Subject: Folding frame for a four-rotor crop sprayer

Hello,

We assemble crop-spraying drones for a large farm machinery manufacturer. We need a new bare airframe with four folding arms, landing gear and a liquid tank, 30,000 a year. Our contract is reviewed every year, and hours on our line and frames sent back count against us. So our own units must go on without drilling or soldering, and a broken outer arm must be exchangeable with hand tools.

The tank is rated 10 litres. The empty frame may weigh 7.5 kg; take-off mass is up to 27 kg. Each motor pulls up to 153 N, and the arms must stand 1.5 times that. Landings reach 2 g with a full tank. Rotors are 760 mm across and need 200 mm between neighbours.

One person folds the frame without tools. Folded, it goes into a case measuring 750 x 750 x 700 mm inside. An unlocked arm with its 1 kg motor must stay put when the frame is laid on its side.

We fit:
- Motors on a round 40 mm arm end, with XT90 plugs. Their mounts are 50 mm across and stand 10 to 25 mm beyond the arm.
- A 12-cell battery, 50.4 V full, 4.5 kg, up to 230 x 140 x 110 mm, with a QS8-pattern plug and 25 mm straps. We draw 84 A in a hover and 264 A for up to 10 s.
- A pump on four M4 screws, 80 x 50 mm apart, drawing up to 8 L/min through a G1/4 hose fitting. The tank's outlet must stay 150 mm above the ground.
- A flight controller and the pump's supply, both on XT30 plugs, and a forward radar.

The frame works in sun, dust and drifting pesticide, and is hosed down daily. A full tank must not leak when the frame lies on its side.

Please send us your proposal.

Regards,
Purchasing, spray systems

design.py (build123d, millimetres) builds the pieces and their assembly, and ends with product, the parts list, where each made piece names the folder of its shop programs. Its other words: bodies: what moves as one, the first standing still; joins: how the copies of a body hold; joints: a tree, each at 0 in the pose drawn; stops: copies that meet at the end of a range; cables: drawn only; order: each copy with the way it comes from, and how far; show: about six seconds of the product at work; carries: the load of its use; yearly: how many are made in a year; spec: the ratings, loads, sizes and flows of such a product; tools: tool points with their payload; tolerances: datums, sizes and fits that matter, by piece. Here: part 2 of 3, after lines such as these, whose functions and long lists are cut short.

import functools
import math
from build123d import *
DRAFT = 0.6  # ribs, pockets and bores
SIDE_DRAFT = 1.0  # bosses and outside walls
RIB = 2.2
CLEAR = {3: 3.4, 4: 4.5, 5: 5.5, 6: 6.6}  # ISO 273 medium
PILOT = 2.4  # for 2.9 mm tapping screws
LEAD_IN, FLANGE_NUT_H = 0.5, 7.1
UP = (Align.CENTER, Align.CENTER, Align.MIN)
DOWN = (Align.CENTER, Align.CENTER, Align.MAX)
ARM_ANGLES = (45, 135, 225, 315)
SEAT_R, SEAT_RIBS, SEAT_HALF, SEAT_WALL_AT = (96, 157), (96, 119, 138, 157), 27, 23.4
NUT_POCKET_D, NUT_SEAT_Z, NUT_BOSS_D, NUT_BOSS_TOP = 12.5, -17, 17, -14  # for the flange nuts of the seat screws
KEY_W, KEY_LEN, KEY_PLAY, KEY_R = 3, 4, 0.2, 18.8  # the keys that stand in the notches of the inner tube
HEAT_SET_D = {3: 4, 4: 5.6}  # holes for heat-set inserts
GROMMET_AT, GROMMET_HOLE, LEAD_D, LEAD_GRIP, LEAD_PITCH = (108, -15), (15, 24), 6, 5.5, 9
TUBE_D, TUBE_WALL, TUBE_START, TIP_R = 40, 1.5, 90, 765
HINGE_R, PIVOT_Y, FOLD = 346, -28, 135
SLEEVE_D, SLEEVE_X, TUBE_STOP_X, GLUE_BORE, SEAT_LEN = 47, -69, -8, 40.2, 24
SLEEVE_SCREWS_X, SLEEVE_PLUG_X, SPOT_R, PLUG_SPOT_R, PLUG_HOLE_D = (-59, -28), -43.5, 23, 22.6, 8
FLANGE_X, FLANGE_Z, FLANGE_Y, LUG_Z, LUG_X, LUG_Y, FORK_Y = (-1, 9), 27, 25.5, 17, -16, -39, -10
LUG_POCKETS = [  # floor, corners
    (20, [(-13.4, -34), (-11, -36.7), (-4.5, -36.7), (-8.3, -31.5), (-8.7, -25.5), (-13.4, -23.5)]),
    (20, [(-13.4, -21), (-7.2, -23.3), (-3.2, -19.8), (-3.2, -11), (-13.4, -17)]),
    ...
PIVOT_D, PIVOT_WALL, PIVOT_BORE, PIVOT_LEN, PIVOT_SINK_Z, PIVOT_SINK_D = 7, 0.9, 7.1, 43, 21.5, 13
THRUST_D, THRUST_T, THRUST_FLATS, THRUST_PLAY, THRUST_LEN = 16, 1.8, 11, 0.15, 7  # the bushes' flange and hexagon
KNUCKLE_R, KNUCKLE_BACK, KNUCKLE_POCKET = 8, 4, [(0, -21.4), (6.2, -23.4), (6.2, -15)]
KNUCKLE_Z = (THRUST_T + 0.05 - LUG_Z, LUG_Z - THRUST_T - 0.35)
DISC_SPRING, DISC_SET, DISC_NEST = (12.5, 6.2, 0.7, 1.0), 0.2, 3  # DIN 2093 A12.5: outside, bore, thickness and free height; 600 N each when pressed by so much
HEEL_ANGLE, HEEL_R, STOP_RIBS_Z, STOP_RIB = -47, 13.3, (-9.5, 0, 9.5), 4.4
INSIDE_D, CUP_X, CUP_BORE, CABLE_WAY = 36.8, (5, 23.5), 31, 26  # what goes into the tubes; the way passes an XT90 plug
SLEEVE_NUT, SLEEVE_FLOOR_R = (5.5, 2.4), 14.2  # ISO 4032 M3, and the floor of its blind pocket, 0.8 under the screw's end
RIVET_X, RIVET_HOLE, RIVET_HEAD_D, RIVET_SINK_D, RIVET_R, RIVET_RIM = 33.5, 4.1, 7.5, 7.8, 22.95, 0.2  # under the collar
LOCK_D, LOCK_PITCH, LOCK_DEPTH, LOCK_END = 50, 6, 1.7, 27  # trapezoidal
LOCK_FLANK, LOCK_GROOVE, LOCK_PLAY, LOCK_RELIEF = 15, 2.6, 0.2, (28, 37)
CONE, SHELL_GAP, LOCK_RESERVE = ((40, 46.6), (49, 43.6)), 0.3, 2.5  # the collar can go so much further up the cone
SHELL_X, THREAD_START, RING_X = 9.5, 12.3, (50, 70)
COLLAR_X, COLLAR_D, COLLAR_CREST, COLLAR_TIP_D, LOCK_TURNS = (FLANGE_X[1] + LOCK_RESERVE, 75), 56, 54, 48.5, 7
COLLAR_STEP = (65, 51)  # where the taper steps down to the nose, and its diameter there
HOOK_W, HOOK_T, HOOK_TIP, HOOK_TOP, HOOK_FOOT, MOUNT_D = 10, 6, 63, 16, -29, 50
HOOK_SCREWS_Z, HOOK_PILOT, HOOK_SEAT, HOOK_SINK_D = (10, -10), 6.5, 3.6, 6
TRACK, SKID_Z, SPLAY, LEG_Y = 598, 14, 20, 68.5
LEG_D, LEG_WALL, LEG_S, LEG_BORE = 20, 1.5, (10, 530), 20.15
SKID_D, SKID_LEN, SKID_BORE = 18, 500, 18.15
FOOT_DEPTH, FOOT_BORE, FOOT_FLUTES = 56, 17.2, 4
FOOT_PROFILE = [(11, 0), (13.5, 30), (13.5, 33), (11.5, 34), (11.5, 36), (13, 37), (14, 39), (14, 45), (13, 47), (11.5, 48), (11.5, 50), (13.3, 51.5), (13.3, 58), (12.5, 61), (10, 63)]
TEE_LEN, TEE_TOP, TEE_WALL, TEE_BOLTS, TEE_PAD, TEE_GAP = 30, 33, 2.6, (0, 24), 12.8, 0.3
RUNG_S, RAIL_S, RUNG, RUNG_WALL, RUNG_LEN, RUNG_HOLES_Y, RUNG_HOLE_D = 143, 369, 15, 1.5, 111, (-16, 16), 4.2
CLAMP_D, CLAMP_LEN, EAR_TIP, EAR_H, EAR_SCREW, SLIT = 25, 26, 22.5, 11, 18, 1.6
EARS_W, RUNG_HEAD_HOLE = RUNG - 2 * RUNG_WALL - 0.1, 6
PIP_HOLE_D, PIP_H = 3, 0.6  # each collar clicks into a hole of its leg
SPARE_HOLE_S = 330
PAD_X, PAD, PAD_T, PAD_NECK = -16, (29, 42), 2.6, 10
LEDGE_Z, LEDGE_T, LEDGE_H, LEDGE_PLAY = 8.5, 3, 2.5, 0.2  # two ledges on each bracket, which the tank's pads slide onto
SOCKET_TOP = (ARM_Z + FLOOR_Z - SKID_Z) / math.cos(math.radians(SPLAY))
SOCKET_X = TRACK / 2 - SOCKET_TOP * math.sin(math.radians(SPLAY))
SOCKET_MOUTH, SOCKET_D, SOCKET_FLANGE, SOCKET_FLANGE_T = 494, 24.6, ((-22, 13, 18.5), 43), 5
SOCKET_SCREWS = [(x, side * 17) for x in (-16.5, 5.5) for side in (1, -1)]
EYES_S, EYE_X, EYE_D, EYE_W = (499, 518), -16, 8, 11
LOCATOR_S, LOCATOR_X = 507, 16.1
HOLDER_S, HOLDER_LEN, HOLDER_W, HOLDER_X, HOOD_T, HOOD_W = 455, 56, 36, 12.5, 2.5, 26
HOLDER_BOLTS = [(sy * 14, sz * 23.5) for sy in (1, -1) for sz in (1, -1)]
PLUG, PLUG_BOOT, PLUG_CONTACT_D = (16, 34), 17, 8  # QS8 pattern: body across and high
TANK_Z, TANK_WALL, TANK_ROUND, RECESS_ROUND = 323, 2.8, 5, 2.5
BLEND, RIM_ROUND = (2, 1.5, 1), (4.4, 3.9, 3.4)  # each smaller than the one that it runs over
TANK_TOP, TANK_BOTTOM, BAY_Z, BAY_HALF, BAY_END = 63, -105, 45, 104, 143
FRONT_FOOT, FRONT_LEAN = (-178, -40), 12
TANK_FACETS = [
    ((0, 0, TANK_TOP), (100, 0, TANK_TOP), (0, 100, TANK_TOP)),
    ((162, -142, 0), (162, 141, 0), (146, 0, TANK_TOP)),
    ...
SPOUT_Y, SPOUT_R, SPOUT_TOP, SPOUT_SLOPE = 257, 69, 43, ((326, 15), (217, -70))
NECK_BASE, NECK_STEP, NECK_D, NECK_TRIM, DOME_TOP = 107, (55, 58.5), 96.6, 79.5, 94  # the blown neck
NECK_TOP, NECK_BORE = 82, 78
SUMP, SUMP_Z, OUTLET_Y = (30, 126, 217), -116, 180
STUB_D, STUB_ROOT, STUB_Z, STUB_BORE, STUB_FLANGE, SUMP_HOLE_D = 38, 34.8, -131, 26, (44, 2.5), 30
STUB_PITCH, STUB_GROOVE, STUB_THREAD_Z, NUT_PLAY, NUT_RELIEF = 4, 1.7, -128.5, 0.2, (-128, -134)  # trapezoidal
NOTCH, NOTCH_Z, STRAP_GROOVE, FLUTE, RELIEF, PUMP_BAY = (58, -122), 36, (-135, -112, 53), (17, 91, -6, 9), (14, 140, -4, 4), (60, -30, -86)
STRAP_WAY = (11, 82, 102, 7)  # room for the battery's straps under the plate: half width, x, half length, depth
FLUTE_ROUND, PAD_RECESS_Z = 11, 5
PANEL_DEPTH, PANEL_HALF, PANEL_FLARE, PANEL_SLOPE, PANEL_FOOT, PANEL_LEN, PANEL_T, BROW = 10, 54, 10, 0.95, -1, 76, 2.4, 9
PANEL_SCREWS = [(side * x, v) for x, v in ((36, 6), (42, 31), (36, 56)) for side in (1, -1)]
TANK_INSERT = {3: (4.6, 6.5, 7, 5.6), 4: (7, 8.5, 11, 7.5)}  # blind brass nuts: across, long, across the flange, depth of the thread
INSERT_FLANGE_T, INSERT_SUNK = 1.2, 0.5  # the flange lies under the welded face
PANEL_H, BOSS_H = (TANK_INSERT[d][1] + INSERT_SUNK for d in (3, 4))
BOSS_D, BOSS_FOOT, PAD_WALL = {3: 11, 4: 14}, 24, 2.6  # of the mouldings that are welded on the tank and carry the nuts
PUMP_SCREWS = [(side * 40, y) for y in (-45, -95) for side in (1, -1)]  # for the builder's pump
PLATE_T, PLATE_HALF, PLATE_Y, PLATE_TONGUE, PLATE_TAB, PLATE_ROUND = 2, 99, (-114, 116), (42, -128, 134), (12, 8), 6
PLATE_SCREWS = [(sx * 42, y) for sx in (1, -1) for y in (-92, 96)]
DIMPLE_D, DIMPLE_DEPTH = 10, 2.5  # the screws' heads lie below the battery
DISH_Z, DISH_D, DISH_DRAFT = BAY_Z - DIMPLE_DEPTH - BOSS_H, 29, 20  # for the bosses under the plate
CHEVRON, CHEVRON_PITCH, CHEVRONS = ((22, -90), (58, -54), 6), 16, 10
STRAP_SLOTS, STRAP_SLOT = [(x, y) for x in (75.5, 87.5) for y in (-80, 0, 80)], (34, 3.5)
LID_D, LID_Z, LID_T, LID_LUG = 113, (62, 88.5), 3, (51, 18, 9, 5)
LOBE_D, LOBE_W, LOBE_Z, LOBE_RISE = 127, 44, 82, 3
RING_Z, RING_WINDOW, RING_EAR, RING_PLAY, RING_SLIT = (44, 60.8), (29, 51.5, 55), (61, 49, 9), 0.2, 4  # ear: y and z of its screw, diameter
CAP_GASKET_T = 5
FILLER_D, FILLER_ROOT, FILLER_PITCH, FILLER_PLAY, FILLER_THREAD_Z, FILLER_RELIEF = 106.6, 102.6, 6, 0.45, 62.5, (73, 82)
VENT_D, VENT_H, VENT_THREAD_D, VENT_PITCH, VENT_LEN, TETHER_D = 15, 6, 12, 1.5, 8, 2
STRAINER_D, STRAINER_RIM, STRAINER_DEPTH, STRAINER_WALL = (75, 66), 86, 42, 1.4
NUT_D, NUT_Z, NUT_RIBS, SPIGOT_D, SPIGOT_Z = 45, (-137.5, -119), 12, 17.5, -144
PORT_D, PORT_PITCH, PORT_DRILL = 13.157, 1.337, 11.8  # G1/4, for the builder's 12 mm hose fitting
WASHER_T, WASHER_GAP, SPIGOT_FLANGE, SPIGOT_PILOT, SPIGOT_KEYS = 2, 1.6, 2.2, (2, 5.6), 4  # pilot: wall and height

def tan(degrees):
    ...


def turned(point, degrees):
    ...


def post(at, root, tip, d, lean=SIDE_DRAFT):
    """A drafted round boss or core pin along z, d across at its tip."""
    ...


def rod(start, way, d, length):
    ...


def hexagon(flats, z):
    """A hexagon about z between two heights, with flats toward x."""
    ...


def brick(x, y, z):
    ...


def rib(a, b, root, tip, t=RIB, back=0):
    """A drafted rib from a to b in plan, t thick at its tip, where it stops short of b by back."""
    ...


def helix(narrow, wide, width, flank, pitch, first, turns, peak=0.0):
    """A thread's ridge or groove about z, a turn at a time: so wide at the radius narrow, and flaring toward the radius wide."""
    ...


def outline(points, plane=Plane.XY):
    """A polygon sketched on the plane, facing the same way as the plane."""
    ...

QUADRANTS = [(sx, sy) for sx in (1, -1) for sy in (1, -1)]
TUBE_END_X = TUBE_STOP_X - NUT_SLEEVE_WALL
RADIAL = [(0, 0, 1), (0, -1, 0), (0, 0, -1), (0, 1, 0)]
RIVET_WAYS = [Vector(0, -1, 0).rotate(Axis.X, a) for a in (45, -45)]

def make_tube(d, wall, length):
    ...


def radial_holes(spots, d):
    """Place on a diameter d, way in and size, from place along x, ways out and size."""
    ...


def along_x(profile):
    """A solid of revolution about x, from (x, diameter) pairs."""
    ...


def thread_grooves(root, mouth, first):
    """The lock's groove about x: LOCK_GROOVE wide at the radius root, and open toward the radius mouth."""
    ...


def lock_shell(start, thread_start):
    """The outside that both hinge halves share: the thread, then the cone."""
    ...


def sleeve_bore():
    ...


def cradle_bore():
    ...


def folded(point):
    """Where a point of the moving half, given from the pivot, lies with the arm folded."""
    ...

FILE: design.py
def make_fixed_hinge():
    near, far = (folded(turned((r, 0), HEEL_ANGLE)) for r in (KNUCKLE_R + 0.6, -LUG_X - 1))
    with BuildPart() as hinge:
        # flange and lugs
        with BuildSketch() as plan:
            Polygon((FLANGE_X[1], FLANGE_Y), (FLANGE_X[0], FLANGE_Y), (FLANGE_X[0], -6), (LUG_X, -15), (LUG_X, LUG_Y), (FLANGE_X[1], LUG_Y), align=None)
            low = plan.vertices().group_by(Axis.Y)[0].sort_by(Axis.X)
            fillet(low[0], 6)
            fillet(plan.vertices().group_by(Axis.Y)[0].sort_by(Axis.X)[-1], 9)
        extrude(amount=FLANGE_Z, both=True, taper=DRAFT)
        for side in (1, -1):
            for floor, points in LUG_POCKETS:
                extrude(outline(points, Plane.XY.offset(side * FLANGE_Z)), -side * (FLANGE_Z - floor), taper=DRAFT, mode=Mode.SUBTRACT)
        add(brick((LUG_X - 1, 20), (LUG_Y - 1, FORK_Y), (-LUG_Z, LUG_Z)), mode=Mode.SUBTRACT)
        # sleeve, and the threaded half shell that cradles the outer tube
        add(along_x([(SLEEVE_X, SLEEVE_D - 1), (SLEEVE_X + 0.5, SLEEVE_D), (FLANGE_X[1] - 1, SLEEVE_D)]))
        add(lock_shell(FLANGE_X[1] - 1, FLANGE_X[1] - 1) & brick((0, CONE[1][0]), (SHELL_GAP, 40), (-40, 40)))
        add(brick((TUBE_STOP_X, 20), (LUG_Y, FORK_Y), (-LUG_Z, LUG_Z)), mode=Mode.SUBTRACT)
        # ribs that the heel meets when the arm is folded
        for z in STOP_RIBS_Z:
            extrude(outline([near, far, (far[0], -18), (near[0], -18)], Plane.XY.offset(z)), STOP_RIB / 2, both=True)
        add([sleeve_bore(), cradle_bore()], mode=Mode.SUBTRACT)
        # a key for the tube's lower notch
        tip, half = TUBE_END_X - KEY_LEN + KEY_PLAY, KEY_W / 2
        key = [(tip, LEAD_IN - half), (tip + LEAD_IN, -half), (TUBE_STOP_X, -half)]
        extrude(outline(key + [(x, -y) for x, y in reversed(key)], Plane.XY.offset(-KEY_R)), -2)
        for way in RADIAL:
            for x in SLEEVE_SCREWS_X:
                add([rod((x, 0, 0), way, CLEAR[3], SPOT_R), rod(Vector(x, 0, 0) + Vector(way) * SPOT_R, way, 6.5, 2)], mode=Mode.SUBTRACT)
        for way in RADIAL[::2]:
            add([rod((SLEEVE_PLUG_X, 0, 0), way, PLUG_HOLE_D, PLUG_SPOT_R), rod(Vector(SLEEVE_PLUG_X, 0, 0) + Vector(way) * PLUG_SPOT_R, way, 13, 2)], mode=Mode.SUBTRACT)
        add([rod((sum(FLANGE_X) / 2, FLANGE_Y, z), (0, -1, 0), PILOT, HOOK_PILOT) for z in HOOK_SCREWS_Z], mode=Mode.SUBTRACT)
        # pivot: a hexagon in each lug keys a thrust bush; the springs lie in the upper sink, and the nut in the lower one
        add(Pos(0, PIVOT_Y) * hexagon(THRUST_FLATS + THRUST_PLAY, (-FLANGE_Z, FLANGE_Z)), mode=Mode.SUBTRACT)
        add([post((0, PIVOT_Y), side * FLANGE_Z, side * PIVOT_SINK_Z, PIVOT_SINK_D) for side in (1, -1)], mode=Mode.SUBTRACT)
    return hinge.part


def make_moving_hinge(stock=0.0):
    """stock: what the mould leaves in the pivot's bore for the reamer; the rivets' holes are drilled at the same time."""
    (low, high), top = KNUCKLE_Z, FORK_Y - 1.5
    root, tip, back, nose = (Vector(0, PIVOT_Y) + Vector(r, 0).rotate(Axis.Z, a) for r, a in ((KNUCKLE_R, HEEL_ANGLE), (HEEL_R, HEEL_ANGLE), (KNUCKLE_R, 140), (KNUCKLE_R, -130)))
    with BuildPart() as hinge:
        add(lock_shell(SHELL_X - 1, THREAD_START))
        add([brick((0, RING_X[0]), (-SHELL_GAP, 40), (-40, 40)), brick((0, SHELL_X), (top, 40), (-40, 40))], mode=Mode.SUBTRACT)
        add([brick((0, SHELL_X), (-40, 0), (side * (high - 0.5), side * 40)) for side in (1, -1)], mode=Mode.SUBTRACT)
        add(moving_bore(), mode=Mode.SUBTRACT)
        # knuckle; the radial face of its heel is the folded stop
        with BuildSketch():
            with BuildLine():
                Polyline(root, tip, (SHELL_X, tip.Y), (SHELL_X - 0.7, PIVOT_Y - 2), (SHELL_X, -LOCK_D / 2 + 1), (SHELL_X, top), (KNUCKLE_BACK, top), back)
                ThreePointArc(back, nose, root)
            make_face()
        mirror(extrude(amount=-low, taper=DRAFT), Plane.XY)
        add(brick((-20, SHELL_X), (-50, 0), (high, LUG_Z)), mode=Mode.SUBTRACT)  # end play in the fork
        chamfer([edge for edge in hinge.edges().filter_by(Plane.XY) if edge.center().X < 0 and abs(edge.center().Z) > 1], 0.3)
        # a cup that is bonded into the tube, with a way for the motor's leads
        with BuildSketch():
            with Locations((CUP_X[0], 0)):
                Rectangle(2 * CUP_X[1], 2 * INSIDE_D, align=(Align.MIN, Align.CENTER))
        drafted = extrude(amount=INSIDE_D, both=True, taper=DRAFT, mode=Mode.PRIVATE)
        add(along_x([(0, INSIDE_D), (CUP_X[1] - 0.8, INSIDE_D), (CUP_X[1], INSIDE_D - 1.6)]) & drafted)
        add(along_x([(0, CABLE_WAY), (SHELL_X - 1, CABLE_WAY), (SHELL_X, CABLE_WAY + 2), (SHELL_X, CUP_BORE), (CUP_X[1], CUP_BORE + 0.4)]), mode=Mode.SUBTRACT)
        for side in (1, -1):
            extrude(outline(KNUCKLE_POCKET, Plane.XY.offset(side * LUG_Z)), -side * (LUG_Z - 1.5), taper=DRAFT, mode=Mode.SUBTRACT)
        with Locations((0, PIVOT_Y, high)):
            CounterSinkHole((PIVOT_BORE - stock) / 2, (PIVOT_BORE + LEAD_IN) / 2, 2 * LUG_Z, 90)
        if not stock:
            for way in RIVET_WAYS:
                seat = Vector(RIVET_X, 0, 0) + way * (RIVET_R - RIVET_RIM + (RIVET_SINK_D - RIVET_HEAD_D) / 2 * tan(30))
                add(rod(seat, way, RIVET_SINK_D, 1), mode=Mode.SUBTRACT)
                with Locations(Plane(seat, z_dir=way)):
                    CounterSinkHole(RIVET_HOLE / 2, RIVET_SINK_D / 2, 4, 120)
    return hinge.part


def moving_bore():
    seat = SHELL_X + SEAT_LEN
    mouth = GLUE_BORE + 2 * (RING_X[1] - seat) * tan(DRAFT)
    return along_x([(0, INSIDE_D - 1), (SHELL_X, INSIDE_D - 1), (SHELL_X, GLUE_BORE), (seat, GLUE_BORE), (RING_X[1] - 0.5, mouth), (RING_X[1], mouth + 0.6)])


def make_lock_collar(threaded=True):
    (mouth, end), ((x0, d0), (x1, d1)) = COLLAR_X, CONE
    minor, major = LOCK_D - 2 * LOCK_DEPTH + 2 * LOCK_PLAY, LOCK_D + 2 * LOCK_PLAY
    outside = [(mouth, COLLAR_D - 2.2), (mouth + 0.6, COLLAR_D - 1), (COLLAR_CREST, COLLAR_D), COLLAR_STEP, (COLLAR_STEP[0], COLLAR_TIP_D + 0.4), (end - 1, COLLAR_TIP_D), (end, COLLAR_TIP_D - 2)]
    inside = [(mouth, minor + 1.4), (mouth + 0.5, minor + 0.4), (x0, minor - 0.1), (x0, d0), (x1 - 3, d1 + (d0 - d1) * 3 / (x1 - x0)),
              (RING_X[1] + LOCK_RESERVE, d1 + 0.3), (RING_X[1] + LOCK_RESERVE, TUBE_D + 0.8), (end, TUBE_D + 0.8)]
    with BuildPart() as collar:
        revolve(outline([(x, d / 2) for x, d in outside + inside[::-1]]), Axis.X)
        if threaded:
            add(rod((LOCK_RELIEF[0], 0, 0), (1, 0, 0), major + 0.2, LOCK_RELIEF[1] - LOCK_RELIEF[0]), mode=Mode.SUBTRACT)
            for groove in thread_grooves(major / 2, minor / 2 - 0.8, 0):
                add(groove, mode=Mode.SUBTRACT)
    return collar.part


def make_pivot_sleeve():
    return make_tube(PIVOT_D, PIVOT_WALL, PIVOT_LEN)


def make_thrust_bush():
    """Its hexagon slides in a lug and can't turn there. The springs press the flanges of two of these onto the knuckle"""
    with BuildPart() as bush:
        Cylinder(THRUST_D / 2, THRUST_T, align=UP)
        add(hexagon(THRUST_FLATS, (THRUST_T, THRUST_LEN)))
        Hole(PIVOT_BORE / 2)
    return bush.part


def make_disc_spring():
    """Drawn free. Two nests of three lie rim to rim under the pivot bolt's head, and its locknut sets them to 1,800 N: the knuckle then
    drags with about 5.5 N m, against up to 4.2 N m of an arm with a 1 kg motor and a loose collar when the frame lies on its side"""
    outside, bore, thickness, high = DISC_SPRING
    with BuildPart() as spring:
        revolve(outline([(outside / 2, 0), (outside / 2, thickness), (bore / 2, high), (bore / 2, high - thickness)], Plane.XZ), Axis.Z)
    return spring.part


def make_arm_hook():
    """A rest for the next arm's motor mount, which stands 10 to 25 beyond its tube, and which the fold slides onto the ledge."""
    out, ledge, blend = FLANGE_Y + HOOK_T, -MOUNT_D / 2, 8
    with BuildPart() as hook:
        with BuildSketch(Plane.YZ):
            with BuildLine():
                Polyline((out, ledge + blend), (out, HOOK_TOP), (FLANGE_Y, HOOK_TOP), (FLANGE_Y, HOOK_FOOT + 2), (FLANGE_Y + 2, HOOK_FOOT),
                         (HOOK_TIP - 4, HOOK_FOOT), (HOOK_TIP, ledge - 1.5), (HOOK_TIP - 0.5, ledge), (out + blend, ledge))
                RadiusArc((out + blend, ledge), (out, ledge + blend), blend)
            make_face()
        extrude(amount=HOOK_W / 2, both=True)
        corner = [(FLANGE_Y + 2, HOOK_FOOT + 2.6), (out + 5, HOOK_FOOT + 2), (out + 0.2, HOOK_FOOT + 4.6), (FLANGE_Y + 2, HOOK_FOOT + 10.5)]
        for side in (1, -1):
            extrude(outline(corner, Plane.YZ.offset(side * HOOK_W / 2)), -side * (HOOK_W - RIB) / 2, mode=Mode.SUBTRACT)
        add(brick((-HOOK_W, HOOK_W), (FLANGE_Y, FLANGE_Y + 0.4), (-4, 4)), mode=Mode.SUBTRACT)  # clears the hinge's gate mark
        with Locations(*[Plane((0, out, z), z_dir=(0, 1, 0)) for z in HOOK_SCREWS_Z]):
            CounterBoreHole(CLEAR[3] / 2, HOOK_SINK_D / 2, HOOK_T - HOOK_SEAT, HOOK_T)
    return hook.part


def make_port_plug():
    """Shuts a port for the builder's hose or wires."""
    r = PLUG_HOLE_D / 2
    with BuildPart() as plug:
        revolve(outline([(0, 2.4), (5, 2.4), (6, 1.4), (6, 0), (r + 0.25, 0), (r + 0.25, -4), (r - 0.6, -5), (r - 1.8, -5), (r - 1.8, 0), (0, 0)], Plane.XZ), Axis.Z)
    return plug.part


# ---------------------------------------------------------------- legs


def leg_holes():
    """Place, way in and diameter."""
    spots = [(TEE_BOLTS[1], RADIAL[::2], CLEAR[3]), (RAIL_S, RADIAL[::2], CLEAR[4]), (LOCATOR_S, RADIAL[:1], CLEAR[3]), (SPARE_HOLE_S, RADIAL[:1], CLEAR[3])]
    spots += [(s, RADIAL[1::2], PIP_HOLE_D) for s in (RUNG_S, RAIL_S)]
    return radial_holes([(s - LEG_S[0], ways, d) for s, ways, d in spots], LEG_D)


def skid_holes():
    return [(Vector(SKID_LEN / 2 + y, 0, side * SKID_D / 2), Vector(0, 0, -side), CLEAR[3]) for y in (LEG_Y, -LEG_Y) for side in (1, -1)]


def rung_holes():
    """The screws' heads pass through the outer flange, so that they draw the collars' ears together."""
    ends = [(Vector(side * RUNG / 2, y, -RUNG / 2), Vector(-side, 0, 0), d) for y in (LEG_Y - EAR_SCREW, EAR_SCREW - LEG_Y) for side, d in ((1, RUNG_HEAD_HOLE), (-1, CLEAR[3]))]
    return ends + [(Vector(0, y, 0), Vector(0, 0, -1), RUNG_HOLE_D) for y in RUNG_HOLES_Y]


def make_leg():
    with BuildPart() as leg:
        add(make_tube(LEG_D, LEG_WALL, LEG_S[1] - LEG_S[0]))
        add([rod(at, way, d, 4) for at, way, d in leg_holes()], mode=Mode.SUBTRACT)
    return leg.part


def make_skid():
    with BuildPart() as skid:
        add(make_tube(SKID_D, LEG_WALL, SKID_LEN))
        add([rod(at, way, d, 4) for at, way, d in skid_holes()], mode=Mode.SUBTRACT)
    return skid.part


def make_rung():
    """Stock channel, open downward; the lower rungs and the tank rails are alike."""
    with BuildPart() as rung:
        Box(RUNG, RUNG_LEN, RUNG, align=DOWN)
        with Locations((0, 0, -RUNG_WALL)):
            Box(RUNG - 2 * RUNG_WALL, RUNG_LEN, RUNG, align=DOWN, mode=Mode.SUBTRACT)
        add([rod(at, way, d, RUNG_WALL) for at, way, d in rung_holes()], mode=Mode.SUBTRACT)
    return rung.part


def make_skid_cap():
    end, bore = FOOT_PROFILE[-1][1], FOOT_BORE / 2
    with BuildPart() as cap:
        revolve(outline([(bore + 1, 0), *FOOT_PROFILE, (0, end), (0, FOOT_DEPTH), (bore, FOOT_DEPTH), (bore, 2)], Plane.XZ), Axis.Z)
        (r0, z0), (r1, z1) = FOOT_PROFILE[:2]
        add([rod((*turned((r0 + 0.7, 0), 360 * k / FOOT_FLUTES), z0 + 3), (*turned((r1 - r0, 0), 360 * k / FOOT_FLUTES), z1 - z0), 3, z1 - z0 - 4) for k in range(FOOT_FLUTES)], mode=Mode.SUBTRACT)
    return cap.part


def make_tee_half():
    with BuildPart() as tee:
        Cylinder(SKID_BORE / 2 + TEE_WALL, TEE_LEN, rotation=(90, 0, 0))
        Cone(LEG_BORE / 2 + TEE_WALL + 0.8, LEG_BORE / 2 + TEE_WALL - 0.4, TEE_TOP, align=UP)
        add([rod((0, 0, s), (1, 0, 0), 7.5, TEE_PAD) for s in TEE_BOLTS])
        add(rod((0, 0, 0), (0, 0, -1), 2 * TEE_LEN, TEE_LEN) - rod((0, -TEE_LEN / 2, 0), (0, 1, 0), 2 * TEE_PAD + 2, TEE_LEN), mode=Mode.SUBTRACT)
        Cylinder(SKID_BORE / 2, TEE_LEN, rotation=(90, 0, 0), mode=Mode.SUBTRACT)
        add(rod((0, 0, LEG_S[0]), (0, 0, 1), LEG_BORE, TEE_TOP), mode=Mode.SUBTRACT)
        add(rod((0, 0, 0), (0, 0, 1), LEG_D - 2 * LEG_WALL, TEE_TOP), mode=Mode.SUBTRACT)
        add([rod((0, 0, s), (1, 0, 0), CLEAR[3], 20) for s in TEE_BOLTS], mode=Mode.SUBTRACT)
        add([rod((TEE_PAD, 0, s), (1, 0, 0), 7.5, 2) for s in TEE_BOLTS], mode=Mode.SUBTRACT)
        split(bisect_by=Plane.YZ.offset(TEE_GAP))
    return tee.part


def make_rung_clamp(pad=False):
    """A slit collar whose ears lie in the rung; with a pad, it also carries the tank, on the pad's two ledges."""
    with BuildPart() as clamp:
        with BuildSketch():
            Circle(CLAMP_D / 2)
        extrude(amount=CLAMP_LEN / 2, both=True, taper=SIDE_DRAFT)
        with Locations((0, EAR_TIP / 2, 0)):
            Box(EARS_W, EAR_TIP, EAR_H)
        if pad:
            with BuildSketch():
                with Locations((PAD_X + PAD_T / 2, 0)):
                    Rectangle(PAD_T, PAD[0])
            extrude(amount=PAD[1] / 2, both=True, taper=DRAFT)
            add([rib((PAD_X + 1.5, 0), (-LEG_D / 2 + 2, 0), 0, side * (CLAMP_LEN / 2 - 1), PAD_NECK) for side in (1, -1)])
            with BuildSketch(Plane.YZ.offset(PAD_X + 1)):
                with GridLocations(0, 2 * LEDGE_Z, 1, 2):
                    Rectangle(PAD[0] - 2, LEDGE_T)
            extrude(amount=-LEDGE_H - 1)
            chamfer(clamp.edges().filter_by(Axis.X).filter_by(lambda edge: edge.center().X < PAD_X), LEAD_IN)
            add(rod((0, 0, 0), (1, 0, 0), 10, CLAMP_D / 2))
            add(rod((PAD_X, 0, 0), (1, 0, 0), CLEAR[4], 50), mode=Mode.SUBTRACT)
        Hole(LEG_BORE / 2)
        pip = PIP_HOLE_D / 2 - 0.05
        add(Solid.make_cone(pip + PIP_H, pip - PIP_H, 2 * PIP_H, Plane((0, -LEG_D / 2 - PIP_H, 0), z_dir=(0, 1, 0))))
        add(brick((-SLIT / 2, SLIT / 2), (0, EAR_TIP), (-CLAMP_LEN, CLAMP_LEN)), mode=Mode.SUBTRACT)
        add(rod((-RUNG, EAR_SCREW, 0), (1, 0, 0), CLEAR[3], 2 * RUNG), mode=Mode.SUBTRACT)
    return clamp.part


def make_tank_bracket():
    return make_rung_clamp(pad=True)


SOCKET_FACE = Plane(Rot(0, SPLAY, 0))  # the flange's top; the leg runs down z


LOCATOR = (Vector(LOCATOR_X, 0, LOCATOR_S - SOCKET_TOP), Vector(-1, 0, 0), 3, LOCATOR_X - LEG_BORE / 2)  # its screw ends in a hole of the leg


def socket_holes():
    flange = [(SOCKET_FACE.from_local_coords((x, y, 0)), -SOCKET_FACE.z_dir, CLEAR[4], SOCKET_FLANGE_T + 0.5) for x, y in SOCKET_SCREWS]
    return flange + [(Vector(EYE_X, EYE_W / 2, s - SOCKET_TOP), Vector(0, -1, 0), CLEAR[3], EYE_W + 1) for s in EYES_S]


def make_leg_socket(drilled=True):
    mouth, ((inner, outer, peak), width) = SOCKET_MOUTH - SOCKET_TOP, SOCKET_FLANGE
    with BuildPart() as socket:
        add(post((0, 0), 10, mouth, SOCKET_D))
        add([rib((-6, 0), (-6, side * (width / 2 - 2)), 2, -26, back=(width - SOCKET_D) / 2) for side in (1, -1)])
        for s in EYES_S:
            with BuildSketch(Plane.XZ):
                with Locations((EYE_X + 4, s - SOCKET_TOP)):
                    SlotCenterToCenter(8, EYE_D)
            extrude(amount=EYE_W / 2, both=True)
        add(rib((0, 0), (LOCATOR_X - 0.1, 0), 0, LOCATOR_S - SOCKET_TOP - 6, 6))
        split(bisect_by=SOCKET_FACE, keep=Keep.BOTTOM)
        with BuildSketch(SOCKET_FACE) as flange:
            half = [(inner, -width / 2), (outer, -width / 2), (peak, -5)]
            Polygon(*half, *[(x, -y) for x, y in reversed(half)], align=None)
            fillet(flange.vertices(), 4)
            # notches let a socket spanner up to the seat's nuts
            lean = SOCKET_FLANGE_T * tan(SPLAY)
            for x, y in (turned((r, -SEAT_HALF), ARM_ANGLES[0]) for r in SEAT_R):
                with Locations(*[(x - SOCKET_X - lean / 2, side * (y - LEG_Y)) for side in (1, -1)]):
                    SlotCenterToCenter(lean, NUT_POCKET_D, mode=Mode.SUBTRACT)
        extrude(amount=SOCKET_FLANGE_T / math.cos(math.radians(SPLAY)), dir=(0, 0, -1))
        add([socket_bore(), post((LOCATOR_X - 3, 0), 0, -11, 2.4)], mode=Mode.SUBTRACT)
        add(brick((EYE_X - EYE_D, 0), (-SLIT / 2, SLIT / 2), (mouth, EYES_S[1] + EYE_D - SOCKET_TOP)), mode=Mode.SUBTRACT)
        if drilled:
            add([rod(at, way, d, depth + 0.5) for at, way, d, depth in socket_holes() + [LOCATOR]], mode=Mode.SUBTRACT)
    return socket.part


def socket_bore():
    mouth, stop = SOCKET_MOUTH - SOCKET_TOP, LEG_S[1] - SOCKET_TOP
    profile = [(0, mouth), (LEG_BORE / 2 + 0.5, mouth), (LEG_BORE / 2, mouth + 0.5), (LEG_BORE / 2, stop), (LEG_D / 2 - LEG_WALL, stop), (LEG_D / 2 - LEG_WALL + 0.3, 10), (0, 10)]
    return Solid.revolve(Face(Wire.make_polygon([(r, 0, z) for r, z in profile])), 360, Axis.Z)


def make_plug_saddle():
    """Two of these clamp the leg; z is square to the leg, y runs along it."""
    with BuildPart() as saddle:
        Cylinder(HOLDER_X - 0.1, HOLDER_LEN - 1, rotation=(90, 0, 0))
        split(bisect_by=Plane.XY.offset(TEE_GAP))
        with BuildSketch(Plane.XY.offset(TEE_GAP)):
            RectangleRounded(HOLDER_W, HOLDER_LEN, 4)
        extrude(amount=2.6)
        add([post(p, TEE_GAP, HOLDER_X, 7.2) for p in HOLDER_BOLTS])
        add([rib((-HOOD_W / 2 + 2, y), (HOOD_W / 2 - 2, y), TEE_GAP, HOLDER_X) for y in (-12, 0, 12)])
        Cylinder(LEG_BORE / 2, HOLDER_LEN, rotation=(90, 0, 0), mode=Mode.SUBTRACT)
        add([post(p, HOLDER_X, TEE_GAP, CLEAR[3]) for p in HOLDER_BOLTS], mode=Mode.SUBTRACT)
    return saddle.part


def make_plug_hood():
    with BuildPart() as hood:
        with BuildSketch():
            RectangleRounded(HOLDER_W, HOLDER_LEN, 4)
        extrude(amount=HOOD_T)
        Box(50, PLUG[1] + 2 * HOOD_T, 10, mode=Mode.SUBTRACT)
        with BuildSketch():
            Rectangle(HOOD_W, PLUG[1] + 2 * HOOD_T + 1.2)
        extrude(amount=PLUG[0] + HOOD_T, taper=SIDE_DRAFT)
        fillet(hood.edges().filter_by(Axis.X).group_by(Axis.Z)[-1], 4)
        with BuildSketch(Plane.YZ):
            Polygon((-PLUG[1] / 2 - 0.3, 0), (PLUG[1] / 2 + 0.3, 0), (PLUG[1] / 2, PLUG[0] - 2), (PLUG[1] / 2 - 2, PLUG[0]), (2 - PLUG[1] / 2, PLUG[0]), (-PLUG[1] / 2, PLUG[0] - 2), align=None)
        extrude(amount=HOOD_W, both=True, mode=Mode.SUBTRACT)
        with BuildSketch(Plane.XY.offset(PLUG[0])):
            RectangleRounded(11, 24, 1.5)
        extrude(amount=HOOD_T, mode=Mode.SUBTRACT)
        with Locations(*[(*p, HOOD_T) for p in HOLDER_BOLTS]):
            Hole(CLEAR[3] / 2)
    return hood.part


def plug_section(x, more=0.0, high=PLUG[1]):
    with BuildSketch(Plane.YZ.offset(x)) as section:
        with Locations((0, PLUG[0] / 2)):
            RectangleRounded(high + more, PLUG[0] + min(more, 0), 4)
    return section.sketch


def make_battery_plug():
    """The yellow body of the anti-spark connector, its mouth toward -x and a collar ahead of the hood."""
    with BuildPart() as plug:
        extrude(plug_section(-HOOD_W / 2), HOOD_W)
        extrude(plug_section(-HOOD_W / 2, 3), -3)
        extrude(plug_section(-HOOD_W / 2 - 3, -4), 14, mode=Mode.SUBTRACT)
        add([rod((-HOOD_W / 2 - 1, y, PLUG[0] / 2), (1, 0, 0), PLUG_CONTACT_D, 13) for y in (-9, 9)])
    return plug.part


def make_plug_boot():
    with BuildPart() as boot:
        loft([plug_section(HOOD_W / 2, 3), plug_section(HOOD_W / 2 + PLUG_BOOT, -4, 23)])
        add([rod((HOOD_W / 2, y, PLUG[0] / 2), (1, 0, 0), LEAD_D, PLUG_BOOT) for y in (-LEAD_PITCH / 2, LEAD_PITCH / 2)], mode=Mode.SUBTRACT)
    return boot.part


# ---------------------------------------------------------------- tank


def leg_frame(side, y=0.0, s=0.0):
    """On a leg: x outward, z up along it."""
    return Rot(0, 0, 90 - 90 * side) * Pos(TRACK / 2, side * y, SKID_Z) * Rot(0, -SPLAY, 0) * Pos(0, 0, s)


TANK_AT = Pos(0, 0, TANK_Z)
FRONT = Plane((0, *FRONT_FOOT), x_dir=(1, 0, 0), z_dir=(0, -1, tan(FRONT_LEAN)))
PANEL = FRONT.offset(-PANEL_DEPTH)
PAD_PLANES = [Plane(TANK_AT.inverse() * leg_frame(sx, sy * LEG_Y, RAIL_S) * Pos(PAD_X - BOSS_H, 0, 0) * Rot(0, 90, 0)) for sx, sy in QUADRANTS]


def facet(points, inside):
    """The plane through three points that faces away from a point inside."""
    a, b, c = map(Vector, points)
    normal = (b - a).cross(c - a)
    return Plane(a, z_dir=normal if normal.dot(a - Vector(inside)) > 0 else -normal)


def flat(point, normal):
    return Plane(point, z_dir=normal)


def rounded_block(planes, radius, grow, stock=None, corners=0):
    """What lies behind all the planes, with its edges rounded, grown all round. corners: a larger radius for its four corners in plan."""
    core = stock or brick((-250, 250), (-260, 400), (-200, 150))
    for plane in planes:
        core = core.split(plane.offset(-radius), Keep.BOTTOM)
    if corners:
        floor = core.faces().sort_by_distance(planes[0].offset(-radius).origin).filter_by(planes[0])[0]
        core = core.fillet(corners - radius, [edge for edge in core.edges() if sum(floor.distance_to(v) < 1e-3 for v in edge.vertices()) == 1])
    return core.offset_3d([], radius + grow, kind=Kind.ARC)

def tank_recesses():
    """Each recess as the radius of its rim, the planes that bound it and the radius of its corners, if larger; their walls open toward the nearer half of the mould."""
    k = tan(3)

    def sides(half, z, way, y=0.0):
        return [flat((side * half, y, z), (side, 0, -way * k)) for side in (1, -1)]

    def ends(y0, y1, z, way):
        return [flat((0, y0, z), (0, -1, -way * k)), flat((0, y1, z), (0, 1, -way * k))]

    large, middle, small = RIM_ROUND
    recesses = [
        (large, [flat((0, 0, BAY_Z), (0, 0, -1)), *sides(BAY_HALF, BAY_Z, 1), *ends(-240, BAY_END, BAY_Z, 1)]),
        (middle, [flat((0, 0, NOTCH_Z), (0, 0, -1)), *sides(NOTCH[0] - 4, NOTCH_Z, 8), flat((0, NOTCH[1], BAY_Z), (0, 1, -0.6))]),
        (small, [flat((0, 0, STRAP_GROOVE[2]), (0, 0, -1)), *ends(*STRAP_GROOVE[:2], STRAP_GROOVE[2], 5)]),
        (large, [flat((0, 0, PUMP_BAY[2]), (0, 0, 1)), *sides(PUMP_BAY[0], PUMP_BAY[2], -1), *ends(-240, PUMP_BAY[1], PUMP_BAY[2], -1)]),
        (small, [Plane(PANEL.origin, z_dir=-PANEL.z_dir),
                 *[flat(PANEL.from_local_coords((side * PANEL_HALF, 0, 0)), PANEL.x_dir * side + PANEL.y_dir * tan(PANEL_FLARE) - PANEL.z_dir * PANEL_SLOPE) for side in (1, -1)]]),
    ]
    for side in (1, -1):
        half, x, reach, depth = STRAP_WAY
        recesses += [(small, [flat((0, 0, BAY_Z - depth), (0, 0, -1)), *[flat((side * x + way * half, 0, BAY_Z), (way, 0, -5 * k)) for way in (1, -1)], *ends(-reach, reach, BAY_Z, 5)])]
        flank = facet([(side * x, y, z) for x, y, z in TANK_FACETS[2]], (0, 0, 0))
        for y, (half, x, top, depth), corners in ((0, FLUTE, FLUTE_ROUND), (LEG_Y, RELIEF, 0), (-LEG_Y, RELIEF, 0)):
            recesses += [(middle, [flat(flank.origin - flank.z_dir * depth, -flank.z_dir), flat((0, 0, top), (0, 0, 1)), flat((side * x, 0, top), (-side, 0, k)), *ends(y - half, y + half, top, -0.5)], corners)]
    for pad in PAD_PLANES:
        recesses += [(small, [flat(pad.origin, -pad.z_dir), *ends(pad.origin.Y - PAD[0] / 2 - 3, pad.origin.Y + PAD[0] / 2 + 3, 0, 0.5), flat((0, 0, PAD_RECESS_Z), (0, 0, -1))])]
    return recesses


def neck_d(z):
    return NECK_D - 2 * (z - NECK_STEP[1]) * tan(SIDE_DRAFT)


def neck(wall):
    """The blown neck, and on it the dome that takes the blowing needle and is cut off."""
    steps = [(SPOUT_TOP - 10, NECK_BASE), (NECK_STEP[0], NECK_BASE), (NECK_STEP[1], NECK_D)]
    points = [(d / 2 - wall, z - wall * tan(28)) for z, d in steps] + [(neck_d(DOME_TOP) / 2 - wall, DOME_TOP - wall)]
    with BuildPart() as stub:
        revolve(outline([(0, points[0][1]), *points, (0, points[-1][1])], Plane.XZ), Axis.Z)
        fillet(stub.edges().filter_by(GeomType.CIRCLE).sort_by(Axis.Z)[-1], TANK_ROUND - wall)
    return Pos(0, SPOUT_Y, 0) * stub.part


@functools.cache
def tank_skin(wall=0.0):
    """The tank as one solid, or the room inside its wall."""
    facets = {tuple((side * x, y, z) for x, y, z in points) for points in TANK_FACETS for side in ((1, -1) if points[0][0] else (1,))}
    (y0, z0), (y1, z1) = SPOUT_SLOPE
    with BuildPart() as spout:
        with BuildSketch(Plane((0, SPOUT_Y, SPOUT_TOP - TANK_ROUND), x_dir=(1, 0, 0), z_dir=(0, 0, -1))):
            Circle(SPOUT_R - TANK_ROUND)
            Rectangle(2 * (SPOUT_R - TANK_ROUND), SPOUT_Y - BAY_END - 10, align=(Align.CENTER, Align.MIN))
        extrude(amount=SPOUT_TOP - TANK_BOTTOM, taper=SIDE_DRAFT)
    sump = [flat((side * SUMP[0], 0, SUMP_Z), (side, 0, -0.05)) for side in (1, -1)]
    sump += [flat((0, SUMP[1], SUMP_Z + 4), (0, -1, -1)), flat((0, SUMP[2], SUMP_Z), (0, 1, -0.03)), flat((0, 0, SUMP_Z), (0, 0, -1)), flat((0, 0, -50), (0, 0, 1))]
    slopes = [facet([(0, y0, z0), (50, y0, z0), (0, y1, z1)], (0, 0, 0)), facet(TANK_FACETS[12], (0, 0, 0)).offset(-3)]
    bulges = [rounded_block(slopes, TANK_ROUND, -wall, spout.solid()), rounded_block(sump, TANK_ROUND, -wall), neck(wall)]
    with BuildPart() as skin:
        add(rounded_block([FRONT] + [facet(points, (0, 0, 0)) for points in sorted(facets)], TANK_ROUND, -wall))
        for bulge, radius in zip(bulges, BLEND):
            add(bulge)
            fillet(skin.edges(Select.NEW), radius + wall)
        for radius, planes, *corners in tank_recesses():
            add(rounded_block(planes, RECESS_ROUND, wall, None, *corners), mode=Mode.SUBTRACT)
            fillet(skin.edges(Select.NEW), radius - wall)
    return skin.part


BOSS_PLANES = [Plane((*p, DISH_Z)) for p in PLATE_SCREWS] + [Plane((*p, PUMP_BAY[2]), z_dir=(0, 0, -1)) for p in PUMP_SCREWS]


def dimple(at, top, d):
    """A round hollow with walls at 45 degrees, d across at its floor."""
    return Solid.make_cone(d / 2, d / 2 + DIMPLE_DEPTH, DIMPLE_DEPTH, Plane((*at, top - DIMPLE_DEPTH)))


def dish(wall=0.0):
    """A wide hollow in the bay's floor, or the same with the wall that is blown round it."""
    floor, depth = DISH_D / 2 + wall * tan(45 - DISH_DRAFT / 2), BAY_Z - DISH_Z + wall
    with BuildPart() as hollow:
        with Locations((0, 0, DISH_Z - wall)):
            Cone(floor, floor + depth * tan(DISH_DRAFT), depth, align=UP)
        fillet(hollow.edges().sort_by(Axis.Z)[0], RECESS_ROUND + wall)
    return hollow.part


def blown_skin(wall=0.0):
    """The skin with a dome at the outlet, and dishes under the battery plate. No screw or insert enters the wall."""
    with BuildPart() as skin:
        add(tank_skin(wall))
        add(post((0, OUTLET_Y), SUMP_Z + 5, SUMP_Z - 10 + wall, SUMP_HOLE_D + 2 * (TANK_WALL - wall) - 0.3))
        if wall:
            fillet(skin.edges(Select.NEW), wall + 0.2)
        add([Pos(*p) * dish(wall) for p in PLATE_SCREWS], mode=Mode.SUBTRACT)
        rims = skin.edges().filter_by(GeomType.CIRCLE).filter_by_position(Axis.Z, BAY_Z - wall - 0.1, BAY_Z - wall + 0.1)
        fillet(rims.filter_by(lambda edge: edge.is_closed and edge.radius < DISH_D), RIM_ROUND[0] - wall)
    return skin.part


def make_tank():
    """Cutting off the two domes opens the filler and the outlet."""
    with BuildPart() as tank:
        add(blown_skin())
        add(blown_skin(TANK_WALL), mode=Mode.SUBTRACT)
        add([rod((0, SPOUT_Y, NECK_TRIM), (0, 0, 1), NECK_BASE, 20), rod((0, OUTLET_Y, SUMP_Z), (0, 0, -1), NUT_D, 20)], mode=Mode.SUBTRACT)
    return tank.part


def make_filler_neck():
    """Spin-welded over the blown neck."""
    low, root = NECK_STEP[1], FILLER_ROOT / 2
    outside = [(root, low), (root, NECK_TOP - 0.8), (root - 0.8, NECK_TOP), (NECK_BORE / 2, NECK_TOP)]
    inside = [(NECK_BORE / 2, NECK_TRIM), (neck_d(NECK_TRIM) / 2, NECK_TRIM), (neck_d(low + LEAD_IN) / 2, low + LEAD_IN), (NECK_D / 2 + LEAD_IN, low)]
    with BuildPart() as sleeve:
        revolve(outline(outside + inside, Plane.XZ), Axis.Z)
        add(helix(FILLER_D / 2, root - 0.3, LOCK_GROOVE - 0.2, LOCK_FLANK, FILLER_PITCH, FILLER_THREAD_Z, 2))
    return sleeve.part


def make_outlet_stub():
    """Spin-welded under the sump, with two turns of a thread 1.6 deep, and keys for the spigot"""
    (rim, t), root, bore, pilot = STUB_FLANGE, STUB_ROOT / 2, STUB_BORE / 2, SUMP_HOLE_D / 2 - 0.1
    outside = [(root - LEAD_IN, STUB_Z), (root, STUB_Z + LEAD_IN), (root, SUMP_Z - t), (rim / 2, SUMP_Z - t + 0.5), (rim / 2, SUMP_Z), (pilot, SUMP_Z), (pilot, SUMP_Z + 1.5), (pilot - LEAD_IN, SUMP_Z + 2)]
    with BuildPart() as stub:
        revolve(outline(outside + [(bore + 0.2, SUMP_Z + 2), (bore, STUB_Z)], Plane.XZ), Axis.Z)
        add(helix(STUB_D / 2, root - 0.3, STUB_GROOVE - 0.2, LOCK_FLANK, STUB_PITCH, STUB_THREAD_Z, 2))
        add([rib(*(turned((r, 0), 360 * k / SPIGOT_KEYS) for r in (bore - SPIGOT_PILOT[0], bore + 1)), STUB_Z, STUB_Z + SPIGOT_PILOT[1], KEY_W - 0.1) for k in range(SPIGOT_KEYS)])
    return stub.part


def insert_seat(at, d):
    """Takes a flanged nut from the face that is then welded, z = 0, so that its screw draws the flange onto the boss."""
    across, length, flange, _ = TANK_INSERT[d]
    return [rod((*at, 0), (0, 0, 1), flange + 0.2, INSERT_SUNK + INSERT_FLANGE_T), post(at, 0, INSERT_SUNK + length, across)]


def make_tank_pad():
    """Hot-plate welded to the flank by its whole back. Its grooves slide onto the bracket's ledges, which carry the tank; the bolt only
    draws it home. x runs along the leg."""
    (width, length), groove = PAD, LEDGE_T + LEDGE_PLAY
    with BuildPart() as pad:
        with BuildSketch():
            RectangleRounded(length, width, 2)
        extrude(amount=BOSS_H, taper=SIDE_DRAFT)
        # cored out beyond the grooves, and beside the nut
        inner, outer = LEDGE_Z + groove / 2 + PAD_WALL, length / 2 - PAD_WALL
        with BuildSketch(Plane.XY.offset(BOSS_H)):
            with GridLocations(inner + outer, (width - PAD_WALL) / 2, 2, 2):
                RectangleRounded(outer - inner, (width - 3 * PAD_WALL) / 2, 0.8)
            with GridLocations(0, (width + BOSS_D[4]) / 2 - PAD_WALL, 1, 2):
                RectangleRounded(2 * (LEDGE_Z - groove / 2 - PAD_WALL), (width - BOSS_D[4]) / 2 - PAD_WALL, 0.8)
        extrude(amount=PAD_WALL - BOSS_H, taper=SIDE_DRAFT, mode=Mode.SUBTRACT)
        with BuildSketch(Plane.XY.offset(BOSS_H)):
            with GridLocations(2 * LEDGE_Z, 0, 2, 1):
                Rectangle(groove, width)
        extrude(amount=-LEDGE_H - LEAD_IN, mode=Mode.SUBTRACT)
        add(insert_seat((0, 0), 4), mode=Mode.SUBTRACT)
    return pad.part


def make_tank_boss():
    """Spin-welded to the tank by its foot, for the battery plate and the builder's pump; four ribs take the driver"""
    with BuildPart() as boss:
        add([post((0, 0), 0, PAD_WALL, BOSS_FOOT), post((0, 0), 0, BOSS_H, BOSS_D[4])])
        add([rib((0, 0), turned((BOSS_FOOT / 2 - 1, 0), 90 * k), 1, BOSS_H - 1, back=3) for k in range(4)])
        add(insert_seat((0, 0), 4), mode=Mode.SUBTRACT)
    return boss.part


def make_tank_end_plate():
    """Lines the recess in the tank's nose, hot-plate welded by its rim and bosses, and carries six nuts for a radar's bracket. The brow
    over it, with its groove for the radar's lead, would lock the blow mould and stands on this plate"""
    under = PANEL_H - PANEL_T

    def half(v, high):
        return PANEL_HALF - 1.2 + high * PANEL_SLOPE - v * tan(PANEL_FLARE)

    def plan(high, inset=0.0):
        foot, head = PANEL_FOOT + inset, PANEL_LEN - inset
        return [(side * (half(v, high) - inset), v) for side, v in ((-1, foot), (1, foot), (1, head), (-1, head))]

    with BuildPart() as plate:
        extrude(outline(plan(under), Plane.XY.offset(under)), PANEL_T)
        extrude(outline(plan(0, 0.2), Plane.XY.offset(under)), -under, taper=SIDE_DRAFT)
        extrude(outline(plan(0, 0.2 + PANEL_T)), under, taper=SIDE_DRAFT, mode=Mode.SUBTRACT)
        add([post(p, under, 0, BOSS_D[3]) for p in PANEL_SCREWS])
        for side in (1, -1):
            brow = [(side * 11, PANEL_LEN - BROW), (side * half(PANEL_LEN - BROW, under), PANEL_LEN - BROW), (side * half(PANEL_LEN, under), PANEL_LEN), (side * 11, PANEL_LEN)]
            extrude(outline(brow, Plane.XY.offset(PANEL_H)), PANEL_DEPTH - PANEL_H, taper=SIDE_DRAFT)
        add([room for p in PANEL_SCREWS for room in insert_seat(p, 3)], mode=Mode.SUBTRACT)
    return plate.part


def plate_outline():
    """Corners of the battery plate's right half, with their radii, from the tab round to the rear."""
    (front, rear), (tongue, nose, tail) = PLATE_Y, PLATE_TONGUE
    return [(PLATE_TAB[0], nose + 2, 1), (tongue - 10, nose + 2, 3), (tongue, front, 3), (PLATE_HALF, front, PLATE_ROUND), (PLATE_HALF, rear, PLATE_ROUND), (tongue, rear, 3), (tongue - 14, tail, 3)]


def plate_slots():
    (x0, y0), (x1, y1), width = CHEVRON
    slots = [((x0, y0 + k * CHEVRON_PITCH), (x1, y1 + k * CHEVRON_PITCH), width) for k in range(CHEVRONS)]
    reach = (STRAP_SLOT[0] - STRAP_SLOT[1]) / 2
    slots += [((x, y - reach), (x, y + reach), STRAP_SLOT[1]) for x, y in STRAP_SLOTS]
    return [((side * a[0], a[1]), (side * b[0], b[1]), w) for a, b, w in slots for side in (1, -1)]


def make_battery_plate():
    corners = plate_outline()[1:]
    corners += [(-x, y, r) for x, y, r in reversed(corners)]
    nose = PLATE_TONGUE[1]
    with BuildPart() as plate:
        with BuildSketch() as plan:
            Polygon(*[c[:2] for c in corners], align=None)
            for x, y, r in corners:
                fillet(plan.vertices().sort_by_distance((x, y, 0))[0], r)
            with Locations((0, nose + 1)):
                Rectangle(2 * PLATE_TAB[0], 2)
            for a, b, w in plate_slots():
                SlotCenterPoint(((a[0] + b[0]) / 2, (a[1] + b[1]) / 2), b, w, mode=Mode.SUBTRACT)
        extrude(amount=PLATE_T)
        add([dimple(p, 0, DIMPLE_D) for p in PLATE_SCREWS])
        add([dimple(p, PLATE_T, DIMPLE_D) for p in PLATE_SCREWS], mode=Mode.SUBTRACT)
        with Locations(*PLATE_SCREWS):
            Hole(CLEAR[4] / 2)
        # the tab that stops the battery
        with BuildSketch(Plane.YZ):
            with Locations((nose, 2 * PLATE_T)):
                Circle(2 * PLATE_T)
                Circle(PLATE_T, mode=Mode.SUBTRACT)
                Rectangle(10, 10, align=Align.MAX, mode=Mode.INTERSECT)
            with Locations((nose - PLATE_T, 2 * PLATE_T)):
                Rectangle(PLATE_T, PLATE_TAB[1], align=(Align.MAX, Align.MIN))
        extrude(amount=PLATE_TAB[0], both=True)
    return plate.part


CAP_MINOR, CAP_MAJOR = FILLER_ROOT + 2 * FILLER_PLAY, FILLER_D + 2 * FILLER_PLAY


def make_filler_cap(machined=True):
    (low, top), foot, r = LID_Z, LID_Z[0] + LOBE_RISE, LID_D / 2
    with BuildPart() as cap:
        outside = [(r - 0.1, low), (r, foot), (r - 0.4, top - 1.5), (r - 1.9, top), (0, top)]
        inside = [(0, top - LID_T), (CAP_MINOR / 2 - 0.2, top - LID_T), (CAP_MINOR / 2 + 0.2, low + 0.8), (CAP_MINOR / 2 + 1, low)]
        revolve(outline(outside + inside, Plane.XZ), Axis.Z)
        # four hollow grips at the side, four lugs on top
        for k in range(4):
            with BuildSketch(Plane.XY.offset(foot).rotated((0, 0, 90 * k))) as plan:
                Polygon((r - 8, -LOBE_W / 2 - 5), (LOBE_D / 2, -LOBE_W / 2 + 8), (LOBE_D / 2, LOBE_W / 2 - 8), (r - 8, LOBE_W / 2 + 5), align=None)
            grip = extrude(amount=LOBE_Z - foot, taper=SIDE_DRAFT, mode=Mode.PRIVATE)
            pocket = extrude(offset(plan.sketch, -2, kind=Kind.INTERSECTION, mode=Mode.PRIVATE), LOBE_Z - foot - 2.5, taper=SIDE_DRAFT, mode=Mode.PRIVATE)
            add(grip - (pocket - post((0, 0), LOBE_Z, foot, LID_D + 0.2)) - rod((0, 0, low), (0, 0, 1), LID_D - 3, 30))
        with BuildSketch(Plane.XY.offset(top)):
            with PolarLocations(LID_LUG[0], 4, 45):
                RectangleRounded(3.5, LID_LUG[1], 1.5)
            with PolarLocations(LID_LUG[0] - LID_LUG[2] / 2, 4, 45):
                Rectangle(LID_LUG[2], 2.4)
        extrude(amount=LID_LUG[3], taper=2 * SIDE_DRAFT)
        with BuildSketch(Plane.XY.offset(top)):
            with PolarLocations((LID_LUG[0] + 5) / 2, 4, 45):
                Rectangle(LID_LUG[0] - 13, 2)
        extrude(amount=1.2)
        if machined:
            add(rod((0, 0, FILLER_RELIEF[0]), (0, 0, 1), CAP_MAJOR + 0.2, FILLER_RELIEF[1] - FILLER_RELIEF[0]), mode=Mode.SUBTRACT)
            for turn in helix(CAP_MAJOR / 2, CAP_MINOR / 2 - 0.6, LOCK_GROOVE, LOCK_FLANK, FILLER_PITCH, FILLER_THREAD_Z - FILLER_PITCH, 3):
                add(turn, mode=Mode.SUBTRACT)
        add(post((0, 0), top - LID_T, top - VENT_LEN, VENT_THREAD_D + 5))
        vent = rod((0, 0, top), (0, 0, -1), VENT_THREAD_D, VENT_LEN) if machined else post((0, 0), top - VENT_LEN, top, VENT_THREAD_D - VENT_PITCH - 0.5)
        add(vent, mode=Mode.SUBTRACT)
    return cap.part


def make_breather():
    """An M12 x 1.5 two-way valve: its umbrella lets air in as the pump draws, and its duckbill lets air out as the shut tank warms"""
    with BuildPart() as vent:
        Cylinder(VENT_D / 2, VENT_H, align=UP)
        chamfer(vent.edges().sort_by(Axis.Z)[-1], 1)
        Cylinder(VENT_THREAD_D / 2, VENT_LEN, align=DOWN)
        Cylinder(3, VENT_LEN, align=DOWN, mode=Mode.SUBTRACT)
    return vent.part


def make_neck_ring():
    """A slit band clamped round the neck, which holds the cap's tether."""
    (low, high), (ear_y, ear_z, ear_d), (width, sill, head), r, bore = RING_Z, RING_EAR, RING_WINDOW, LID_D / 2, (NECK_BASE + RING_PLAY) / 2
    with BuildPart() as ring:
        revolve(outline([(bore + 1, low), (r, low), (r, high - 1.2), (r - 1.2, high), (bore, high), (bore, low + 1)], Plane.XZ), Axis.Z)
        with BuildSketch(Plane.YZ):
            with Locations((ear_y, ear_z)):
                Circle(ear_d / 2)
                Rectangle(ear_y - r + 1.5, ear_d, align=(Align.MAX, Align.CENTER))
                Circle(CLEAR[3] / 2, mode=Mode.SUBTRACT)
        extrude(amount=EYE_W / 2, both=True, taper=SIDE_DRAFT)
        add(brick((-RING_SLIT / 2, RING_SLIT / 2), (0, LID_D), RING_Z), mode=Mode.SUBTRACT)
        with BuildSketch(Plane.YZ):
            with Locations((0, (sill + head) / 2)):
                SlotOverall(width, head - sill)
        extrude(amount=r, both=True, mode=Mode.SUBTRACT)
    return ring.part


def make_washer(outside, bore, thickness):
    with BuildPart() as washer:
        Cylinder(outside / 2, thickness, align=UP)
        Hole(bore / 2)
    return washer.part


def make_cap_gasket():
    return make_washer(CAP_MINOR + 0.7, STRAINER_RIM + 1, CAP_GASKET_T)


def make_outlet_seal():
    return make_washer(STUB_ROOT - 0.2, STUB_BORE + 0.4, WASHER_T)


def make_strainer():
    (top, low), w = (d / 2 for d in STRAINER_D), STRAINER_WALL
    with BuildPart() as strainer:
        # the rim rests on the filler neck
        rim = [(top - w, w), (STRAINER_RIM / 2, w), (STRAINER_RIM / 2, 0), (STRAINER_RIM / 2 - 1.4, 0), (STRAINER_RIM / 2 - 1.7, 0.3), (top + 1, 0.3), (top + 0.9, -2)]
        basket = [(top, -3), (low, -STRAINER_DEPTH), (0, -STRAINER_DEPTH), (0, w - STRAINER_DEPTH), (low - w, w - STRAINER_DEPTH)]
        revolve(outline(rim + basket, Plane.XZ), Axis.Z)
        with BuildSketch(Plane.XY.offset(-STRAINER_DEPTH)):
            with PolarLocations(low * 0.68, 30):
                Rectangle(low * 0.42, 1.2)
            with PolarLocations(low * 0.28, 12):
                Rectangle(low * 0.26, 1.2)
        extrude(amount=w, mode=Mode.SUBTRACT)
        # the air leaves through the rim while the basket is full
        with BuildSketch():
            with PolarLocations(top + 0.7, 8, 22.5):
                Rectangle(1.2, 8)
        extrude(amount=3, both=True, mode=Mode.SUBTRACT)
    return strainer.part


SPIGOT_TOP = STUB_Z - WASHER_GAP
NUT_MINOR, NUT_MAJOR = STUB_ROOT + 2 * NUT_PLAY, STUB_D + 2 * NUT_PLAY


def make_outlet_nut(threaded=True):
    (low, top), r, bore, floor = NUT_Z, NUT_D / 2 - 1, NUT_MINOR / 2, SPIGOT_TOP - SPIGOT_FLANGE
    with BuildPart() as nut:
        outside = [(SPIGOT_D / 2 + 0.2, low), (r - 1.2, low), (r - 0.3, low + 1), (r, top)]
        inside = [(NUT_MAJOR / 2 + 0.2, top), (bore + 0.1, top - 1.8), (bore - 0.1, floor), (SPIGOT_D / 2 + 0.2, floor)]
        revolve(outline(outside + inside, Plane.XZ), Axis.Z)
        add([post(turned((r - 0.4, 0), 360 * k / NUT_RIBS), top, low + 1.5, 2.4) for k in range(NUT_RIBS)])
        if threaded:
            add(rod((0, 0, NUT_RELIEF[1]), (0, 0, 1), NUT_MAJOR + 0.2, NUT_RELIEF[0] - NUT_RELIEF[1]), mode=Mode.SUBTRACT)
            for turn in helix(NUT_MAJOR / 2, bore - 0.5, STUB_GROOVE, LOCK_FLANK, STUB_PITCH, STUB_THREAD_Z - STUB_PITCH, 4):
                add(turn, mode=Mode.SUBTRACT)
    return nut.part


def make_outlet_spigot(bore=PORT_D):
    """Its pilot centres the seal, and is slotted for the stub's keys, so that it can't spin while a hose fitting is screwed in"""
    r, rim, floor, (wall, high) = SPIGOT_D / 2, STUB_ROOT / 2 - 0.2, SPIGOT_TOP - SPIGOT_FLANGE, SPIGOT_PILOT
    with BuildPart() as spigot:
        revolve(outline([(rim, SPIGOT_TOP), (rim, floor), (r, floor), (r - 0.15, SPIGOT_Z), (bore / 2, SPIGOT_Z), (bore / 2, SPIGOT_TOP)], Plane.XZ), Axis.Z)
        with BuildSketch(Plane.XY.offset(SPIGOT_TOP)):
            Circle(STUB_BORE / 2 - 0.1)
            Circle(STUB_BORE / 2 - 0.1 - wall, mode=Mode.SUBTRACT)
            with PolarLocations(STUB_BORE / 2, SPIGOT_KEYS):
                Rectangle(4 * wall, KEY_W + KEY_PLAY, mode=Mode.SUBTRACT)
        extrude(amount=high, taper=SIDE_DRAFT)
    return spigot.part


# ---------------------------------------------------------------- standard parts


def make_screw(d, length, kind="cap"):
    """ISO 4762 cap, ISO 7380 button or pan head tapping screw."""
    head, high, key = {("cap", 3): (5.5, 3, 2.5), ("cap", 4): (7, 4, 3), ("cap", 5): (8.5, 5, 4), ("cap", 6): (10, 6, 5),
                       ("button", 3): (5.7, 1.65, 2), ("button", 4): (7.6, 2.2, 2.5), ("button", 6): (10.5, 3.3, 4), ("button", 8): (14, 4.4, 5), ("tapping", 2.9): (5.5, 2.4, 2)}[kind, d]
    crown = [(head / 2, 0.9 * high), (0.45 * head, high)] if kind == "cap" else [(head / 2, 0.25 * high), (0.4 * head, 0.7 * high), (0.26 * head, high)]
    point = (0.3, 2.3) if kind == "tapping" else (0.38 * d, 0.12 * d)
    with BuildPart() as screw:
        revolve(outline([(0, -length), (point[0], -length), (d / 2, point[1] - length), (d / 2, 0), (head / 2, 0), *crown, (0, high)], Plane.XZ), Axis.Z)
        with BuildSketch(Plane.XY.offset(high)):
            RegularPolygon(key / 2, 6, major_radius=False)
        extrude(amount=-0.6 * high, mode=Mode.SUBTRACT)
    return screw.part


def make_plain_nut():
    """ISO 4032 M3."""
    flats, high = SLEEVE_NUT
    with BuildPart() as nut:
        with BuildSketch():
            RegularPolygon(flats / 2, 6, major_radius=False)
        extrude(amount=high)
        Hole(1.5)
    return nut.part


def make_locknut(d):
    flats, body, high = {3: (5.5, 2.4, 4), 6: (10, 5.2, 7)}[d]
    with BuildPart() as nut:
        with BuildSketch():
            RegularPolygon(flats / 2, 6, major_radius=False)
        extrude(amount=body)
        with Locations((0, 0, body)):
            Cone(0.47 * flats, 0.4 * flats, high - body, align=UP)
        Hole(d / 2)
    return nut.part


def make_flange_nut():
    """DIN 6926 M5, with a nylon insert."""
    with BuildPart() as nut:
        revolve(outline([(0, 0), (5.9, 0), (5.9, 1), (3.8, 1.8), (3.8, 5), (3.3, FLANGE_NUT_H), (0, FLANGE_NUT_H)], Plane.XZ), Axis.Z)
        with BuildSketch():
            RegularPolygon(4, 6, major_radius=False)
        extrude(amount=5)
        Hole(2.5)
    return nut.part


def make_insert(d, length):
    """Drawn at its hole's size: the knurl, 0.6 larger, melts into the boss"""
    with BuildPart() as insert:
        Cylinder(HEAT_SET_D[d] / 2, length, align=DOWN)
        Hole(d / 2)
    return insert.part
